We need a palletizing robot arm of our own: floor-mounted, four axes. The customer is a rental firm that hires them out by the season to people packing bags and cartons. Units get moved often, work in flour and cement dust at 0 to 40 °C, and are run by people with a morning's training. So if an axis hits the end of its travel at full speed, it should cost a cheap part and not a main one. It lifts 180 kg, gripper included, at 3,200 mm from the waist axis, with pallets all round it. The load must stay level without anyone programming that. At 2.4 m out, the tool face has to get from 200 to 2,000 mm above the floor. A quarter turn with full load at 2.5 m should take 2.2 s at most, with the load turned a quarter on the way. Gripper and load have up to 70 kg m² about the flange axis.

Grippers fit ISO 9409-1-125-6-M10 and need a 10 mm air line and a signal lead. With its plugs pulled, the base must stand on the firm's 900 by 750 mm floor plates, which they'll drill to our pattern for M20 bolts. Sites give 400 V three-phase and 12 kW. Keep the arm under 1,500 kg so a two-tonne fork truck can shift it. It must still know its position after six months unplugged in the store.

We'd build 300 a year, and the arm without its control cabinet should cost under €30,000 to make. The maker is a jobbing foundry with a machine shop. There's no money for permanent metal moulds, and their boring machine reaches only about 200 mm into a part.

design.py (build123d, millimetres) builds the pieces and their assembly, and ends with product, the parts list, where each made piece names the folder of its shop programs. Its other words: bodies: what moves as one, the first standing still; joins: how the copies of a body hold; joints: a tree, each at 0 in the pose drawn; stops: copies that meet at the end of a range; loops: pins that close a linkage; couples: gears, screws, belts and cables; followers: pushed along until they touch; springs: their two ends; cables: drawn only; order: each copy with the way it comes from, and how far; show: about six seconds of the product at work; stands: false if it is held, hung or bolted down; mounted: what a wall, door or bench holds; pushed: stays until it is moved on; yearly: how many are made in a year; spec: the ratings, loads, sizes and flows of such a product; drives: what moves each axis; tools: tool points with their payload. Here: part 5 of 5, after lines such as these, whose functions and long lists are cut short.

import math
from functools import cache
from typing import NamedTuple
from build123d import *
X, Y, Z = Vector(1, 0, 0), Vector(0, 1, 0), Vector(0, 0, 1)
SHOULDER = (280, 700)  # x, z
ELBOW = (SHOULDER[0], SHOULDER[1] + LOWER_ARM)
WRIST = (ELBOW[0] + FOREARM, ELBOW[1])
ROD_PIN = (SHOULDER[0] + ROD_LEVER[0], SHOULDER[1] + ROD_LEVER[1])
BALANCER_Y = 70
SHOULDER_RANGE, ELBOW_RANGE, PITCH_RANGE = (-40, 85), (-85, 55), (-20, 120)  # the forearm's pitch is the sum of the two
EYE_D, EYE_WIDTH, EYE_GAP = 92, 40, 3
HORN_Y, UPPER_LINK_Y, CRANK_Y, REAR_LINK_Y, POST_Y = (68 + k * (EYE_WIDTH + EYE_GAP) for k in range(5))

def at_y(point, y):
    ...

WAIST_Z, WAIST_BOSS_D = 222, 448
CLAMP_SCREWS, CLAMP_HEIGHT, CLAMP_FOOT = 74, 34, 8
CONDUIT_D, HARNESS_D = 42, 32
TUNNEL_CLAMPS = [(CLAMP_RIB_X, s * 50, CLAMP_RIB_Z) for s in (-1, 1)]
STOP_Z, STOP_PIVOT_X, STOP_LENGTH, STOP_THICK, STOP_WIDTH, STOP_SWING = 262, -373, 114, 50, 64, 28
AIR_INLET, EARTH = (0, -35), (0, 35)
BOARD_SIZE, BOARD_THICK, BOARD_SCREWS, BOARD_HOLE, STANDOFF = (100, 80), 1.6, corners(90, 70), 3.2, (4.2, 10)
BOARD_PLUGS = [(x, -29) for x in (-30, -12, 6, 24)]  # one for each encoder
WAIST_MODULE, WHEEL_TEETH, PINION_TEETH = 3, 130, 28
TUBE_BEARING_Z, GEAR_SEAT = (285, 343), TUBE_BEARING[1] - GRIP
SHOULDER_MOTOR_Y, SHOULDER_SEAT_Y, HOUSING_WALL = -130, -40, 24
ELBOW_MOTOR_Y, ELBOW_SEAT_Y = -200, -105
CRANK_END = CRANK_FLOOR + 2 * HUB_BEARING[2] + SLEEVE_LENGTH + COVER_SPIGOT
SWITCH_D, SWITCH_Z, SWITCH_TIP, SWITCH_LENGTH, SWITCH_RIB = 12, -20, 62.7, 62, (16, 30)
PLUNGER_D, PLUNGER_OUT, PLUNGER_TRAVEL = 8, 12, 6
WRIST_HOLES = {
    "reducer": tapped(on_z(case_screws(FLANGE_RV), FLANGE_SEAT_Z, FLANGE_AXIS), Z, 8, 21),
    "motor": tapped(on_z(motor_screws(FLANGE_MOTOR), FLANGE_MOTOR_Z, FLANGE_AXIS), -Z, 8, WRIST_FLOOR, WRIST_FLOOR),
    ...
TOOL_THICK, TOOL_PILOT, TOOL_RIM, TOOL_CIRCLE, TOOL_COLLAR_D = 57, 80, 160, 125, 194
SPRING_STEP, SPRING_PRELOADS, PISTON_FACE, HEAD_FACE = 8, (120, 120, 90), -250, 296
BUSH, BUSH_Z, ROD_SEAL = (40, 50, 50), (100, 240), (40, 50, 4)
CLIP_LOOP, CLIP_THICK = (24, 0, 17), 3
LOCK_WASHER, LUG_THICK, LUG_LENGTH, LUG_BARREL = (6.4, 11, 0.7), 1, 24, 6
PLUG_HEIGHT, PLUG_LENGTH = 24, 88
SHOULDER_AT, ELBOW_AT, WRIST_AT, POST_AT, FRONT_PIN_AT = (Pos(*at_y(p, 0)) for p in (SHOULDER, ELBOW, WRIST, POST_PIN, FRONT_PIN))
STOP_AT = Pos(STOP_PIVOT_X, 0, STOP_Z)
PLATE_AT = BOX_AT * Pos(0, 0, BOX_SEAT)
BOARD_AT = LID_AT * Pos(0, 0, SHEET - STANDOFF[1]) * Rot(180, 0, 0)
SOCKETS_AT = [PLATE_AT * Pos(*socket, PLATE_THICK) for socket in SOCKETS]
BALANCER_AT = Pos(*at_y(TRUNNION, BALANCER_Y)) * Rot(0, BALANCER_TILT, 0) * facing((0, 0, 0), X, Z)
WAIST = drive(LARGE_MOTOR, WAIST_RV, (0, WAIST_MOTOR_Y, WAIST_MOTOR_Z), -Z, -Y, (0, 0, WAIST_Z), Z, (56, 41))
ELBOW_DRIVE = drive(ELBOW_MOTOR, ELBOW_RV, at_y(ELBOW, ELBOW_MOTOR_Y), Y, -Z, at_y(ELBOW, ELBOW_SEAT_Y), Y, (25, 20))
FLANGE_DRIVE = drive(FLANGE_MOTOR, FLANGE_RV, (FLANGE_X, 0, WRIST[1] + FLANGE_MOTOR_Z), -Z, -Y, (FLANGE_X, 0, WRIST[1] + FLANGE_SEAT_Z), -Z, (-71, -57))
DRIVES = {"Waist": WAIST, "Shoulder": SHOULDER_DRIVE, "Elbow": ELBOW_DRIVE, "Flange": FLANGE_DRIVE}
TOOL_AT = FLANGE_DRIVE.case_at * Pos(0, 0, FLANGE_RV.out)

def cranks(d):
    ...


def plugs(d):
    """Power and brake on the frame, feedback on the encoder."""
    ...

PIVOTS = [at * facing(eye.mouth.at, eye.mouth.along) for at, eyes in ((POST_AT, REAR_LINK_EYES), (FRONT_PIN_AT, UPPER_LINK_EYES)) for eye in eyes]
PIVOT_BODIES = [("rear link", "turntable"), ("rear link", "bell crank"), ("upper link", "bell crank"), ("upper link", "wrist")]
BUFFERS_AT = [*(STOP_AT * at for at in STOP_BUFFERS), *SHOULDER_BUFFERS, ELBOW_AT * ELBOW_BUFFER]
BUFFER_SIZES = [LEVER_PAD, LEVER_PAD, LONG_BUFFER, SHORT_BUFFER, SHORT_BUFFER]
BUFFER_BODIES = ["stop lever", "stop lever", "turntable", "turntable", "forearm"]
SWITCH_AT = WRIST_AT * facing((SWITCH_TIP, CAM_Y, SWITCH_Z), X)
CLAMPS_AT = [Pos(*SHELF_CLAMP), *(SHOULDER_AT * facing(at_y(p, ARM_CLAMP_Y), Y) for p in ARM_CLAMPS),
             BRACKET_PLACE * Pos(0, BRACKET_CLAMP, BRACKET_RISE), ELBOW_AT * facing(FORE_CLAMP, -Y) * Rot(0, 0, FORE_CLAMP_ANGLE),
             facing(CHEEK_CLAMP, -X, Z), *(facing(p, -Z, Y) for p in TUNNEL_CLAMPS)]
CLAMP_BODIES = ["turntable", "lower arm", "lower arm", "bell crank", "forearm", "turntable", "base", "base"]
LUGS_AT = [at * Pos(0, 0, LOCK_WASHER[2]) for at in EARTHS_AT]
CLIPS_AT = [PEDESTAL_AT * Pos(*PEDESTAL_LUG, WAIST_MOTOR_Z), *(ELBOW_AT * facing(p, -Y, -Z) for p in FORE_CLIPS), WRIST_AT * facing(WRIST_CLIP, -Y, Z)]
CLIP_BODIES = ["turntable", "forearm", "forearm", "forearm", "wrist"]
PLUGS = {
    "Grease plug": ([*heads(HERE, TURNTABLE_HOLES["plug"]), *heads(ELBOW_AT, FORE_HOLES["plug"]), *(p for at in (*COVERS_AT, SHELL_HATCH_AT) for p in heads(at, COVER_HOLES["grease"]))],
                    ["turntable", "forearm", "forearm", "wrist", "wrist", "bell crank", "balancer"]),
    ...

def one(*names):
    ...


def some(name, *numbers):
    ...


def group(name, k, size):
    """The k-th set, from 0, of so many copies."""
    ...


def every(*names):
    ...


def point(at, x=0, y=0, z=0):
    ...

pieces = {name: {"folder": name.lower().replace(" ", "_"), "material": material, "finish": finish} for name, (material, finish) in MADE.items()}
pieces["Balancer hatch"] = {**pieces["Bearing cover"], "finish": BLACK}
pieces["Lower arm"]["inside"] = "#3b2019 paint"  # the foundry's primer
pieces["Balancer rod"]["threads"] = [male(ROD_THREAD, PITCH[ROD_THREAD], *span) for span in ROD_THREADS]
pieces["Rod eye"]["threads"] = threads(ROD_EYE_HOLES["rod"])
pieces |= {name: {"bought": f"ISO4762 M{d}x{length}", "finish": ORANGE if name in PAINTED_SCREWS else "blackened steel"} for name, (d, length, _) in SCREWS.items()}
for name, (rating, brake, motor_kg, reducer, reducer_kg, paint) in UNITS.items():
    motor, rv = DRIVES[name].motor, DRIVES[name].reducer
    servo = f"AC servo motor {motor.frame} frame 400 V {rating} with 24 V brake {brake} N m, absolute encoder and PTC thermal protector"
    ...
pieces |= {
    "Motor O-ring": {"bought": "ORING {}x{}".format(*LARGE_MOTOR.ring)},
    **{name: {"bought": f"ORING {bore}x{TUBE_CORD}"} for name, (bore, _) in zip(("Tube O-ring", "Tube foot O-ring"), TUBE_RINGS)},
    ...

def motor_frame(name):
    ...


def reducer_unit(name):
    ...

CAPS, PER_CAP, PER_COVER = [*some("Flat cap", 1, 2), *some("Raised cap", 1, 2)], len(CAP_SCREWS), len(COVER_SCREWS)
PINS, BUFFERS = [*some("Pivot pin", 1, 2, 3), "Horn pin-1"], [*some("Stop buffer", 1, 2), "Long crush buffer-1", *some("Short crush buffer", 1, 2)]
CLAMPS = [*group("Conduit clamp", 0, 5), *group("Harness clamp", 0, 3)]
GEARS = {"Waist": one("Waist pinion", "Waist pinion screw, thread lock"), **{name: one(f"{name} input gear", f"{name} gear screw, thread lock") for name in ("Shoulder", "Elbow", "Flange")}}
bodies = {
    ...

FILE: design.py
    "bell crank": [*one("Bell crank", "Cable bracket"), *some("Hub bearing cup", 3, 4), "Hub seal-1", "Hub shim-3", "Bearing cover-3", *group("Cover screw", 2, PER_COVER), *every("Bracket screw, thread lock")],
    "upper link": one("Upper link"),
    "balancer": [*one("Balancer shell", "Balancer head", "Outer spring", "Middle spring", "Inner spring"), *some("Guide bush", 1, 2), "Rod seal-1", "Balancer hatch-1",
                 *some("Balancer bearing outer ring", 1, 2), *every("Hatch screw", "Head screw")],
    "balancer rod": [*one("Balancer rod", "Spring piston", "Piston nut, thread lock", "Rod eye"), "Balancer bearing outer ring-3"],
    **{f"{name.lower()} rotor": [f"{name} motor rotor-1", *GEARS[name]] for name in DRIVES},
    **{f"{name.lower()} crank {k}": [f"{name} reducer crank-{k}"] for name in DRIVES for k in (1, 2, 3)},
}
for k, (link, holder) in enumerate(PIVOT_BODIES):
    bodies[link] += [*group("Pivot bearing cup", k, 2), f"Lip seal-{k + 1}", f"Pivot circlip-{k + 1}", CAPS[k], *group("Cap screw", k, PER_CAP)]
    bodies[holder] += [*group("Pivot bearing cone", k, 2), PINS[k], *(f"{name}-{k + 1}" for name in ("Pivot shim", "Pivot washer", "Pivot end screw, thread lock")), *group("Pin screw", k, PER_CAP)]
for k, body in enumerate(CLAMP_BODIES):
    bodies[body] += [CLAMPS[k], *group("Clamp screw", k, 2)]
for k, body in enumerate(BUFFER_BODIES):
    bodies[body] += [BUFFERS[k], *group("Buffer screw", k, 2)]
for k, body in enumerate(CLIP_BODIES):
    bodies[body] += [f"Cable clip-{k + 1}", f"Clip screw-{k + 1}"]
for name, (_, holders) in PLUGS.items():
    for k, body in enumerate(holders):
        bodies[body].append(f"{name}-{k + 1}")

joins = [
    *([standoff, "Battery lid-1", "press"] for standoff in group("Standoff", 0, 4)),
    ["Stop pin-1", "Stop lever-1", "press"], ["Waist seal-1", "Base-1", "press"], ["Hub seal-1", "Bell crank-1", "press"], ["Grommet-1", "Wrist housing-1", "press"],
    *([copy, "Balancer head-1", "press"] for copy in (*some("Guide bush", 1, 2), "Rod seal-1")),
    *([bush, "Cable tube-1", "press"] for bush in some("Tube bush", 1, 2)),
    *([pin, "Turntable-1", "press"] for pin in some("Post dowel", 1, 2)),
    *([copy, f"{link.capitalize()}-1", "press"] for k, (link, _) in enumerate(PIVOT_BODIES) for copy in (f"Lip seal-{k + 1}", *group("Pivot bearing cup", k, 2))),
    *([seal, "Wrist housing-1", "press"] for seal in some("Fork seal", 1, 2)),
    *([f"Balancer bearing outer ring-{k + 1}", f"{seat}-1", "press"] for k, seat in enumerate(("Balancer shell", "Balancer shell", "Rod eye"))),
    *([f"Balancer bearing inner ring-{k + 1}", pin, "press"] for k, pin in enumerate(("Trunnion pin-1", "Trunnion pin-2", "Balancer pin-1"))),
    *([outer, "Centre gear-1", "press"] for outer in some("Centre bearing outer ring", 1, 2)),
]


def hinge(name, on, moves, at, axis=(0, 1, 0), **more):
    return {"name": name, "type": "hinge", "on": on, "moves": moves, "at": list(at), "axis": list(axis), **more}


def way(at):
    return [round(v, 6) for v in Plane(at).z_dir]


# A positive angle leans the lower arm forward and lowers the forearm. The controller also keeps their sum within PITCH_RANGE,
# which a range can't say: "after" gives a pose in which the whole range lies within it, and no joint locks another
# Buffers lie behind both limits of waist and shoulder and the elbow's lower limit; a limit switch lies behind the upper limit of the forearm's pitch.
# name: the body of the motor, the body of the carrier, the sign of a crank's turns for one of the joint
GEARING = {"Waist": ("turntable", "turntable", -1), "Shoulder": ("turntable", "lower arm", -1), "Elbow": ("forearm", "lower arm", 1), "Flange": ("wrist", "flange", -1)}
joints = [
    hinge("waist", "base", "turntable", (0, 0, WAIST_Z + 20), Z, range=[-180, 180]),
    hinge("shoulder", "turntable", "lower arm", at_y(SHOULDER, SHOULDER_SEAT_Y + 20), range=list(SHOULDER_RANGE), after={"elbow": 22}),
    hinge("elbow", "lower arm", "forearm", at_y(ELBOW, ELBOW_SEAT_Y), range=list(ELBOW_RANGE), after={"shoulder": PITCH_RANGE[1] - ELBOW_RANGE[1]}),
    hinge("wrist pivot", "forearm", "wrist", at_y(WRIST, 0), range=[-end for end in PITCH_RANGE[::-1]]),
    hinge("flange", "wrist", "flange", point(FLANGE_DRIVE.case_at), -Z, range=[-360, 360]),
    hinge("rear link pivot", "turntable", "rear link", point(PIVOTS[0], z=EYE_WIDTH / 2), range=list(SHOULDER_RANGE)),
    hinge("crank pivot", "lower arm", "bell crank", at_y(ELBOW, (CRANK_Y + CRANK_END) / 2), range=[-end for end in SHOULDER_RANGE[::-1]]),
    hinge("upper link pivot", "bell crank", "upper link", point(PIVOTS[2], z=EYE_WIDTH / 2), range=list(PITCH_RANGE)),
    hinge("trunnion", "turntable", "balancer", point(BALANCER_AT), range=[-24, 13]),
    {"name": "balancer stroke", "type": "slide", "on": "balancer", "moves": "balancer rod", "at": point(BALANCER_AT, z=(sum(BUSH_Z) + BUSH[2]) / 2), "axis": way(BALANCER_AT), "range": [-4, 172]},
    hinge("stop swing", "base", "stop lever", point(STOP_AT, z=STOP_THICK / 2), Z, range=[-STOP_SWING, STOP_SWING]),
    hinge("centre gear", "turntable", "centre gear", (0, 0, sum(TUBE_BEARING_Z) / 2), Z),
    {"name": "switch stroke", "type": "slide", "on": "wrist", "moves": "switch plunger", "at": point(SWITCH_AT, z=PLUNGER_OUT + 8), "axis": way(SWITCH_AT), "range": [0, PLUNGER_TRAVEL]},
]
couples = []
for name, (on_motor, on_carrier, sign) in GEARING.items():
    d, low = DRIVES[name], name.lower()
    rv = d.reducer
    joints.append(hinge(f"{low} rotor", on_motor, f"{low} rotor", point(d.shaft_at, z=-d.motor.length / 2), way(d.shaft_at)))
    for k, at in enumerate(cranks(d), 1):
        joints.append(hinge(f"{low} crank {k}", on_carrier, f"{low} crank {k}", point(at), way(at)))
        couples.append({"follows": f"{low} crank {k}", "drive": low, "ratio": sign * rv.pins, "between": [f"{name} reducer crank-{k}", f"{name} reducer {'case' if d is ELBOW_DRIVE else 'carrier'}-1"], "unit": True})
    if d is WAIST:
        couples += [{"follows": "centre gear", "drive": "waist crank 1", "ratio": -rv.planet / rv.sun, "between": ["Centre gear-1", "Waist reducer crank-1"]},
                    {"follows": "waist rotor", "drive": "centre gear", "ratio": WHEEL_TEETH / PINION_TEETH, "between": ["Waist pinion-1", "Waist wheel-1"]}]
    else:
        couples.append({"follows": f"{low} rotor", "drive": f"{low} crank 1", "ratio": -rv.ratio / rv.pins, "between": [GEARS[name][0], f"{name} reducer crank-1"]})


def put(copies, come_from, travel):
    return {"put": [copies] if isinstance(copies, str) else copies, "from": list(come_from), "travel": travel}


def first(copies):
    return {"put": [copies] if isinstance(copies, str) else copies}


def stretched(copy):
    return {"put": [copy], "in_place": "opened"}


def built(name, steps, come_from, travel):
    return [{"group": name, "steps": steps}, put(f"@{name}", come_from, travel)]


def with_rings(name, rings, come_from, travel):
    """rings: each O-ring with the side from which it is laid on."""
    return built(name.lower(), [first(f"{name}-1"), *(put(f"{copy} O-ring-1", out, 15) for copy, out in rings.items())], come_from, travel)


def bearing(name, k, parts=("cone", "cup")):
    return [f"{name} {part}-{k}" for part in parts]


def fit_motor(name, ring_copy, screw_copies):
    d = DRIVES[name]
    out, (gear, screw) = Vector(way(d.shaft_at)), GEARS[name]
    steps = [first([*motor_frame(name), f"{name} motor rotor-1"]), put(ring_copy, out, 70), put(gear, out, 60), put(screw, out, 130)]
    return [*built(f"{name.lower()} motor", steps, -out, 330 if d is FLANGE_DRIVE else 240), put(screw_copies, -out, 45)]


def reducer_with_ring(name):
    return [first(reducer_unit(name)), stretched(f"{name} case O-ring-1")]


def fit_buffers(*numbers):
    return [step for n in numbers for step in (put(BUFFERS[n - 1], way(BUFFERS_AT[n - 1]), 10), put(group("Buffer screw", n - 1, 2), way(BUFFERS_AT[n - 1]), BUFFER_SIZES[n - 1].thick + 15))]


def fill_eye(k):
    """The circlip goes in first; a bearing follows from each side, with the shim between them."""
    n, inward = k + 1, Vector(way(PIVOTS[k]))
    return [put(f"Pivot circlip-{n}", -inward, 25), put(bearing("Pivot bearing", 2 * n), inward, 25), put(f"Lip seal-{n}", inward, 10),
            put(f"Pivot shim-{n}", -inward, 25), put(bearing("Pivot bearing", 2 * n - 1), -inward, 25)]


def close_pivot(k):
    """The pin goes in through its holder; washer and cap follow from the link's side."""
    n, inward = k + 1, Vector(way(PIVOTS[k]))
    return [put(PINS[k], inward, 90), put(group("Pin screw", k, PER_CAP), inward, 25), put(f"Pivot washer-{n}", -inward, 15), put(f"Pivot end screw, thread lock-{n}", -inward, 25),
            put(CAPS[k], -inward, 12), put(group("Cap screw", k, PER_CAP), -inward, 25)]


def close_cheek(k, out):
    n = k + 1
    return [put(f"Spacer sleeve-{n}", out, 80), put(bearing("Hub bearing", n), out, 40), put(f"Hub shim-{n}", out, 15), put(f"Bearing cover-{n}", out, 15), put(group("Cover screw", k, PER_COVER), out, 25)]


RINGS = ("inner ring", "outer ring")
ROD_WAY = Vector(way(BALANCER_AT))
order = [
    first("Base-1"), put("Earth lock washer-3", -Z, 5), put("Earth lug-3", -Z, 5), put("Earth screw-3", -Z, 20),
    *built("stop lever", [first("Stop lever-1"), put("Stop pin-1", Z, 55), *fit_buffers(1, 2)], Z, 50), put("Stop pivot, thread lock-1", Z, 95), put("Waist seal-1", Z, 60),
    *built("waist reducer", [*reducer_with_ring("Waist"), *built("cable tube", [first("Cable tube-1"), stretched("Tube foot O-ring-1"), put("Tube bush-1", -Z, 15)], -Z, 240),
                             put(every("Tube screw"), -Z, 25)], Z, 160),
    put(every("Waist case screw"), Z, 110),
    *built("centre gear", [first("Centre gear-1"), put(bearing("Centre bearing", 1, RINGS), -Z, 20), put("Bearing spacer-1", Z, 70), put(bearing("Centre bearing", 2, RINGS), Z, 25)], Z, 140),
    *with_rings("Waist disc", {"Waist output": -Z, "Disc": Z}, Z, 110), put(every("Waist output screw"), Z, 70),
    put("Centre sleeve-1", Z, 70), put("Waist wheel-1", Z, 65), put(every("Wheel screw, thread lock"), Z, 35), stretched("Tube O-ring-1"),
    put("Turntable-1", Z, 100), put(every("Deck screw"), Z, 620), put("Tube bush-2", Z, 15),
    put("Earth lock washer-2", Z, 5), put("Earth lug-2", Z, 5), put("Earth screw-2", Z, 20),
    *with_rings("Motor pedestal", {"Pedestal": -Z}, Z, 20), put(every("Pedestal screw"), Z, 115),
    *fit_motor("Waist", "Motor O-ring-1", group("Motor screw", 0, 4)),
    put("Stop dog-1", -Z, 70), put(every("Dog screw, thread lock"), Y, 75),
    *fit_buffers(3, 4), *built("shoulder reducer", reducer_with_ring("Shoulder"), Y, 60), put(every("Shoulder case screw"), Y, 70),
    *with_rings("Lower arm", {"Shoulder output": -Y, "Elbow output": -Y}, Y, 70), put(every("Shoulder output screw"), Y, 135),
    *fit_motor("Shoulder", "Motor O-ring-2", group("Motor screw", 1, 4)),
    *built("forearm", [first("Forearm-1"), *fit_buffers(5), *built("elbow reducer", reducer_with_ring("Elbow"), Y, 60), put(every("Elbow case screw"), Y, 70)], -Y, 280),
    put(every("Elbow output screw"), Y, 230),
    *fit_motor("Elbow", "Motor O-ring-3", group("Motor screw", 2, 4)),
    *built("wrist", [first("Wrist housing-1"), put("Fork seal-1", -Y, 80), put("Fork seal-2", Y, 80), put("Grommet-1", -Y, 20), put(one("Limit switch", "Limit switch plunger"), -X, 35),
                     *built("flange reducer", reducer_with_ring("Flange"), -Z, 50), put(every("Flange case screw"), -Z, 45),
                     *fit_motor("Flange", "Motor O-ring-4", every("Flange motor screw")), *with_rings("Tool flange", {"Flange output": Z}, -Z, 15),
                     put(every("Flange output screw"), -Z, 75), put("Zero plate-1", -Y, 15), put(every("Zero plate screw, thread lock"), -Y, 15)], X, 130),
    put("Wrist shaft-1", -Y, 275), put("Wrist set screw, thread lock-1", X, 30), *close_cheek(0, -Y), *close_cheek(1, Y),
    # A press holds the springs down while the piston's nut goes on; let go, the rod draws its eye onto the head, which cages them.
    # A jack on the hatch's seat pushes the rod out the 8 mm to its pin, and takes the load off the pin again for service. The rod eye takes thread lock.
    *built("balancer", [
        first("Balancer head-1"), put("Guide bush-1", -ROD_WAY, 60), put("Guide bush-2", ROD_WAY, 95), put("Rod seal-1", ROD_WAY, 45), put("Balancer rod-1", -ROD_WAY, 320), put("Rod eye-1", ROD_WAY, 45),
        *(put(f"{name} spring-1", -ROD_WAY, 600) for name in ("Inner", "Middle", "Outer")), put("Spring piston-1", -ROD_WAY, 80), put("Piston nut, thread lock-1", -ROD_WAY, 35),
        put("Balancer shell-1", -ROD_WAY, 620), put(every("Head screw"), ROD_WAY, 40),
        put(bearing("Balancer bearing", 1, RINGS), -Y, 35), put(bearing("Balancer bearing", 2, RINGS), Y, 35), put(bearing("Balancer bearing", 3, RINGS), Y, 45)], -X, 480),
    put("Trunnion pin-1", -Y, 75), put(group("Trunnion screw", 0, 8), -Y, 30), put("Trunnion pin-2", Y, 75), put(group("Trunnion screw", 1, 8), Y, 30),
    put("Balancer pin-1", Y, 100), put(group("Pin screw", 4, PER_CAP), Y, 25), put("Balancer hatch-1", -ROD_WAY, 15), put(every("Hatch screw"), -ROD_WAY, 25),
    put(some("Post dowel", 1, 2), Z, 20), put("Link post-1", Z, 20), put(every("Post screw"), Z, 55),
    put("Crank journal-1", Y, 80), put(every("Journal screw"), Y, 60),
    *built("bell crank", [first("Bell crank-1"), put("Hub seal-1", -Y, 15), put("Cable bracket-1", Y, 15), put(every("Bracket screw, thread lock"), Y, 25)], Y, 110),
    put(bearing("Hub bearing", 4), Y, 100), put("Spacer sleeve-3", Y, 80), put(bearing("Hub bearing", 3), Y, 40), put("Journal washer-1", Y, 15), put("Journal end screw, thread lock-1", Y, 35),
    put("Hub shim-3", Y, 15), put("Bearing cover-3", Y, 15), put(group("Cover screw", 2, PER_COVER), Y, 25),
    *built("rear link", [first("Rear link-1"), *fill_eye(0), *fill_eye(1)], -X, 150), *close_pivot(0), *close_pivot(1),
    *built("upper link", [first("Upper link-1"), *fill_eye(2), *fill_eye(3)], Z, 150), *close_pivot(2), *close_pivot(3),
    *(step for k, at in enumerate(CLAMPS_AT) for step in (put(CLAMPS[k], way(at), 15), put(group("Clamp screw", k, 2), way(at), 20))),
    *(step for k, at in enumerate(CLIPS_AT) for step in (put(f"Cable clip-{k + 1}", way(at), 15), put(f"Clip screw-{k + 1}", way(at), 16))),
    *(put(f"{name}-{k + 1}", way(at), 12) for name, (places, _) in PLUGS.items() for k, at in enumerate(places)),
    put("Box gasket-1", -X, 15), put(group("Gasket washer", 0, 4), -X, 15), put("Connector box-1", -X, 15), put(every("Box screw"), -X, 125),
    *built("connector plate", [first("Connector plate-1"), put(one("Cabinet socket", "Feedback socket"), -X, 35), put(every("Socket screw"), -X, 20), put("Air inlet-1", -X, 30),
                               put("Earth screw-1", -X, 20), put("Earth lock washer-1", X, 15), put("Earth lug-1", X, 15), put("Earth nut-1", X, 15)], -X, 55),
    put(every("Plate screw"), -X, 35),
    *built("battery lid", [first("Battery lid-1"), put(group("Standoff", 0, 4), -X, 15), put("Battery board-1", X, 15), put(every("Board screw"), X, 12)], -X, 45),
    put(every("Lid screw"), -X, 30),
]


def cable(d, finish, *route):
    """Each stop of the route is (body, point), or (body, point, direction) at a clamp or plug."""
    points = [Vector(stop[1]) for stop in route]
    ways = [Vector(stop[2]) if len(stop) > 2 else (points[min(k + 1, len(route) - 1)] - points[max(k - 1, 0)]) for k, stop in enumerate(route)]
    return {"d": d, "finish": finish, "through": [[stop[0], [round(v, 2) for v in p], [round(v, 4) for v in w.normalized()]] for stop, p, w in zip(route, points, ways)]}


def in_clamp(k, sign):
    return CLAMP_BODIES[k], point(CLAMPS_AT[k], z=CLAMP_HEIGHT), Plane(CLAMPS_AT[k]).y_dir * sign


def in_clip(k, sign):
    return CLIP_BODIES[k], point(CLIPS_AT[k], *CLIP_LOOP), Plane(CLIPS_AT[k]).y_dir * sign


def into_plug(name, k):
    at = plugs(DRIVES[name])[k]
    return GEARING[name][0], point(at, PLUG_LENGTH, 0, PLUG_HEIGHT), -Plane(at).x_dir


def at_lug(k, sign):
    return ("base", "turntable", "base")[k], point(LUGS_AT[k], LUG_LENGTH, 0, LUG_BARREL / 2), Plane(LUGS_AT[k]).x_dir * sign

def bent(d, *route):
    """Straights joined by bends of BEND diameters' radius. Each stop between the ends is a corner; beside a clamp or plug, it is given by its distance."""
    start, *between, end = route
    if len(start) > 2:
        between[0] = start[0], Vector(start[1]) + Vector(start[2]).normalized() * between[0]
    if len(end) > 2:
        between[-1] = end[0], Vector(end[1]) - Vector(end[2]).normalized() * between[-1]
    points, stops = [Vector(stop[1]) for stop in (start, *between, end)], [start]
    for (body, _), before, corner, after in zip(between, points, points[1:], points[2:]):
        come, go = (corner - before).normalized(), (after - corner).normalized()
        angle = come.get_angle(go)
        reach, steps = BEND * d * math.tan(math.radians(angle / 2)), math.ceil(angle / 18)
        arc = Edge.make_tangent_arc(corner - come * reach, come, corner + go * reach)
        for t in (k / steps for k in range(steps + 1)):
            if min((arc @ t - Vector(stop[1])).length for stop in (stops[-1], end)) > max(d / 12, 1):
                stops.append((body, arc @ t, arc % t))
    return [*stops, end]


def run(d, finish, *route):
    return cable(d, finish, *bent(d, *route))


def on(body, *points):
    return [(body, p) for p in points]


# The cabinet (left out) has the fuses, the drives, the brake outputs and the two-channel stop circuit, which cuts the drives and drops the brakes.
# By load and reach it holds the waist's working starts and stops to the reducer's rated torque, and the shoulder's to 11 kN m, which keeps the waist bearing within
# its 20.6 kN m; the peak torques serve the emergency stop. The wrist's limit switch opens both channels of the stop circuit (24 V, 10 mA each).
# Rails: 400 V three-phase from each drive, 24 V for the brakes (1.5 A each) and the gripper (2 A), 5 V for the encoders (0.2 A each), 3.6 V from the battery board (0.1 mA each).
# Cabinet socket (24 B), power: waist and shoulder 4 x 6 mm2 (20 A, 60 A peak), elbow 4 x 4 mm2 (14 A, 42 A peak), flange 4 x 1.5 mm2 (6 A, 18 A peak), and a brake pair for each motor.
# Feedback socket (16 B): a screened lead for each encoder, with the winding's thermistor, the limit switch's two pairs, and the gripper's lead; the battery board's four outputs join the encoder leads.
# The deck harness serves the waist and shoulder motors, the arm harness the elbow and flange motors, the limit switch, the gripper's air line and its green lead (12 x 0.25 mm2: earth, 24 V, valves, sensors).
# Wires of 6 mm2 bond base and turntable to the earth stud of the connector plate, the turntable's inside the arm harness.
# The earth cores of the elbow and flange motors bond forearm and wrist.
# Each harness is drawn as one cable up to its fork, with no cores
# Free lengths between clamps: 1000 mm to twist in the waist; 1320 over the shoulder, which needs 1190; 1070 up to the bell crank, which needs 860; 1060 over the elbow, which needs 980.
SLEEVE, LEAD, BEND = "#9a9ca6 plastic", "black rubber", 3.1
DECK_ENTRY, ARM_ENTRY = (("base", (x - 17, y, z - CLAMP_HEIGHT), X) for x, y, z in TUNNEL_CLAMPS)
DECK_RISER = bent(HARNESS_D, in_clamp(6, 1), 45, ("base", (25, 4, 2)), *on("turntable", (10, -18, 461), (-93, -42, 503)), 152, in_clamp(5, -1))
ARM_RISER = bent(HARNESS_D, in_clamp(7, 1), 32, ("base", (-5, 21, 12)), *on("turntable", (-2, 16, 469), (-165, -92, 452), (-266, -86, 417)), 51, in_clamp(0, 1))
DECK_FORK, WAIST_FORK, SHOULDER_FORK = on("turntable", (140, -200, 440), (122, -351, 590), (232, -215, 512))
ARM_FORK, ELBOW_FORK = on("forearm", (ELBOW[0] + 312, -238, ELBOW[1] - 18), (385, -260, 1885))
WRIST_FORK = ("wrist", (1690, -175, 2020), X)
SWITCH_ENTRY = ("wrist", point(WRIST_AT, *WRIST_HOLES["near clamping"].points[-1]), Y)
SHOULDER_LOOP = bent(CONDUIT_D, in_clamp(0, 1), 330, *on("turntable", (-145, 365, 460), (115, 360, 490)), 310, in_clamp(1, -1))
CRANK_LOOP = bent(CONDUIT_D, in_clamp(2, -1), 75, *on("bell crank", (610, 245, 1870), (585, 325, 2070)), 240, in_clamp(3, -1))
ELBOW_LOOP = bent(CONDUIT_D, in_clamp(3, -1), 70, ("bell crank", (415, 5, 2430)), *on("forearm", (380, -400, 2365), (415, -405, 2160)), 80, in_clamp(4, -1))
cables = [
    *(run(d, LEAD, ("base", point(at, x, 0, -22), X), 2 * d + 2, 2 * d + 2, entry)
      for at, sizes in zip(SOCKETS_AT, ((22, 18), (12, 12))) for d, x, entry in zip(sizes, (28, -28), (DECK_ENTRY, ARM_ENTRY))),
    *(run(3, LEAD, ("base", point(BOARD_AT, x + 1.25, y, BOARD_THICK + 6), X), 15, ("base", (-345, -65, 100)), 20, entry)
      for (x, y), entry in zip(BOARD_PLUGS, (DECK_ENTRY, DECK_ENTRY, ARM_ENTRY, ARM_ENTRY))),
    run(10, "blue plastic", ("base", point(PLATE_AT, *AIR_INLET, -18), X), 30, 50, ARM_ENTRY),
    run(6, "green plastic", at_lug(0, 1), 30, ("base", (-350, 0, 125)), 25, at_lug(2, -1)),
    cable(6, "green plastic", *bent(6, at_lug(0, 1), 25, ("base", (-380, 0, 100)), 50, ARM_ENTRY), *ARM_RISER, *bent(6, in_clamp(0, 1), 60, ("turntable", (-235, 118, 410)), 30, at_lug(1, -1))[1:]),
    cable(HARNESS_D, SLEEVE, DECK_ENTRY, *DECK_RISER, *bent(HARNESS_D, in_clamp(5, -1), 115, *on("turntable", (-105, -220, 440), (-55, -130, 440), (40, -115, 430)), DECK_FORK)[1:]),
    run(24, SLEEVE, DECK_FORK, *on("turntable", (180, -320, 430), (175, -360, 500)), WAIST_FORK),
    run(14, "orange plastic", WAIST_FORK, 30, into_plug("Waist", 0)),
    run(8, LEAD, WAIST_FORK, ("turntable", (105, -355, 700)), 25, into_plug("Waist", 1)),
    run(24, SLEEVE, DECK_FORK, ("turntable", (227, -220, 425)), SHOULDER_FORK),
    run(14, "orange plastic", SHOULDER_FORK, 96, into_plug("Shoulder", 0)),
    run(8, LEAD, SHOULDER_FORK, ("turntable", (190, -310, 575)), 25, into_plug("Shoulder", 1)),
    cable(HARNESS_D, SLEEVE, ARM_ENTRY, *ARM_RISER),
    cable(CONDUIT_D, SLEEVE, *SHOULDER_LOOP, *CRANK_LOOP, *ELBOW_LOOP[1:], ARM_FORK),
    cable(24, SLEEVE, *bent(24, ARM_FORK, 45, in_clip(1, -1)), *bent(24, in_clip(1, -1), 35, ELBOW_FORK)[1:]),
    run(12, "orange plastic", ELBOW_FORK, 25, into_plug("Elbow", 0)),
    run(8, LEAD, ELBOW_FORK, 45, into_plug("Elbow", 1)),
    cable(25, SLEEVE, ARM_FORK, ("forearm", (720, -215, 1942)), in_clip(2, 1), ("forearm", (1115, -170, 1964)), in_clip(3, 1), ("forearm", (1520, -155, 2010)), WRIST_FORK),
    cable(25, SLEEVE, WRIST_FORK, in_clip(4, -1)),
    run(11, "orange plastic", WRIST_FORK, 20, ("wrist", (1755, -130, 2058)), 15, into_plug("Flange", 0)),
    run(7, LEAD, WRIST_FORK, 20, ("wrist", (1785, -100, 2075)), 10, into_plug("Flange", 1)),
    cable(5, LEAD, *bent(5, WRIST_FORK, 20, 22, SWITCH_ENTRY), *bent(5, SWITCH_ENTRY, 37, 20, ("wrist", point(SWITCH_AT, z=PLUNGER_OUT + SWITCH_LENGTH), -X))[1:]),
    run(10, "blue plastic", in_clip(4, -1), 65, *on("wrist", (1830, -145, 1875), (1790, -170, 1965))),
    run(7, "green plastic", in_clip(4, -1), 20, *on("wrist", (1820, -195, 1980), (1700, -175, 1935))),
]

product = {
    "name": "Four-axis palletizing robot arm, 180 kg",
    "yearly": 300,
    "pieces": pieces,
    "bodies": bodies,
    "joins": joins,
    "joints": joints,
    "loops": [{"between": ["rear link", "bell crank"], "at": point(PIVOTS[1], z=EYE_WIDTH / 2), "axis": [0, 1, 0]},
              {"between": ["upper link", "wrist"], "at": point(PIVOTS[3], z=EYE_WIDTH / 2), "axis": [0, 1, 0]},
              {"between": ["balancer rod", "lower arm"], "at": list(at_y(ROD_PIN, BALANCER_Y)), "axis": [0, 1, 0]}],
    "couples": couples,
    "followers": [{"joint": "stop swing", "between": ["Stop pin-1", "Stop dog-1"], "pushed": True},
                  {"joint": "switch stroke", "between": ["Limit switch plunger-1", "Forearm-1"], "toward": -1}],
    "stops": [{"joint": "stop swing", "at": angle, "between": [f"Stop buffer-{k}", "Base-1"]} for k, angle in ((1, -STOP_SWING), (2, STOP_SWING))],
    "springs": [{"copy": f"{name} spring-1", "from": ["balancer rod", point(BALANCER_AT, z=PISTON_FACE + k * SPRING_STEP)], "to": ["balancer", point(BALANCER_AT, z=HEAD_FACE - k * SPRING_STEP)]}
                for k, name in enumerate(("Outer", "Middle", "Inner"))],
    # About motor torque x ratio x 0.8, or the reducer's own rating where that is less; at full speed the motors turn at 3100 to 3300 rpm.
    "drives": [{"joint": name.lower(), "by": one(f"{name} motor stator", f"{name} motor rotor"), "rated": rated, "peak": peak, "speed": speed, "brake": True}
               for name, rated, peak, speed in (("Waist", 3136, 7840, 120), ("Shoulder", 6000, 17000, 120), ("Elbow", 4400, 12000, 120), ("Flange", 500, 1500, 300))],
    "tools": [{"on": "Tool flange-1", "at": point(TOOL_AT, z=TOOL_THICK), "payload_kg": 180}],
    "cables": cables,
    "order": order,
    "show": [{"move": {"shoulder": 42, "elbow": 8}, "seconds": 1.2}, {"move": {"shoulder": 5, "elbow": 0}, "seconds": 1},
             {"move": {"waist": 100, "flange": 190, "shoulder": -15, "elbow": 30}, "seconds": 1.4}, {"move": {"shoulder": 62, "elbow": -35}, "seconds": 1.3},
             {"move": {"shoulder": 10, "elbow": -12}, "seconds": 0.9}, {"move": {"waist": 0, "flange": 0, "shoulder": 0, "elbow": 0}, "seconds": 1.3}],
    "stands": False,
    "mounted": ["Base-1"],
    "spec": {"grams": 1180000, "volts": 400, "watts": 12000, "mates": [["Tool flange-1", f"PCD {TOOL_CIRCLE}"]]},
}
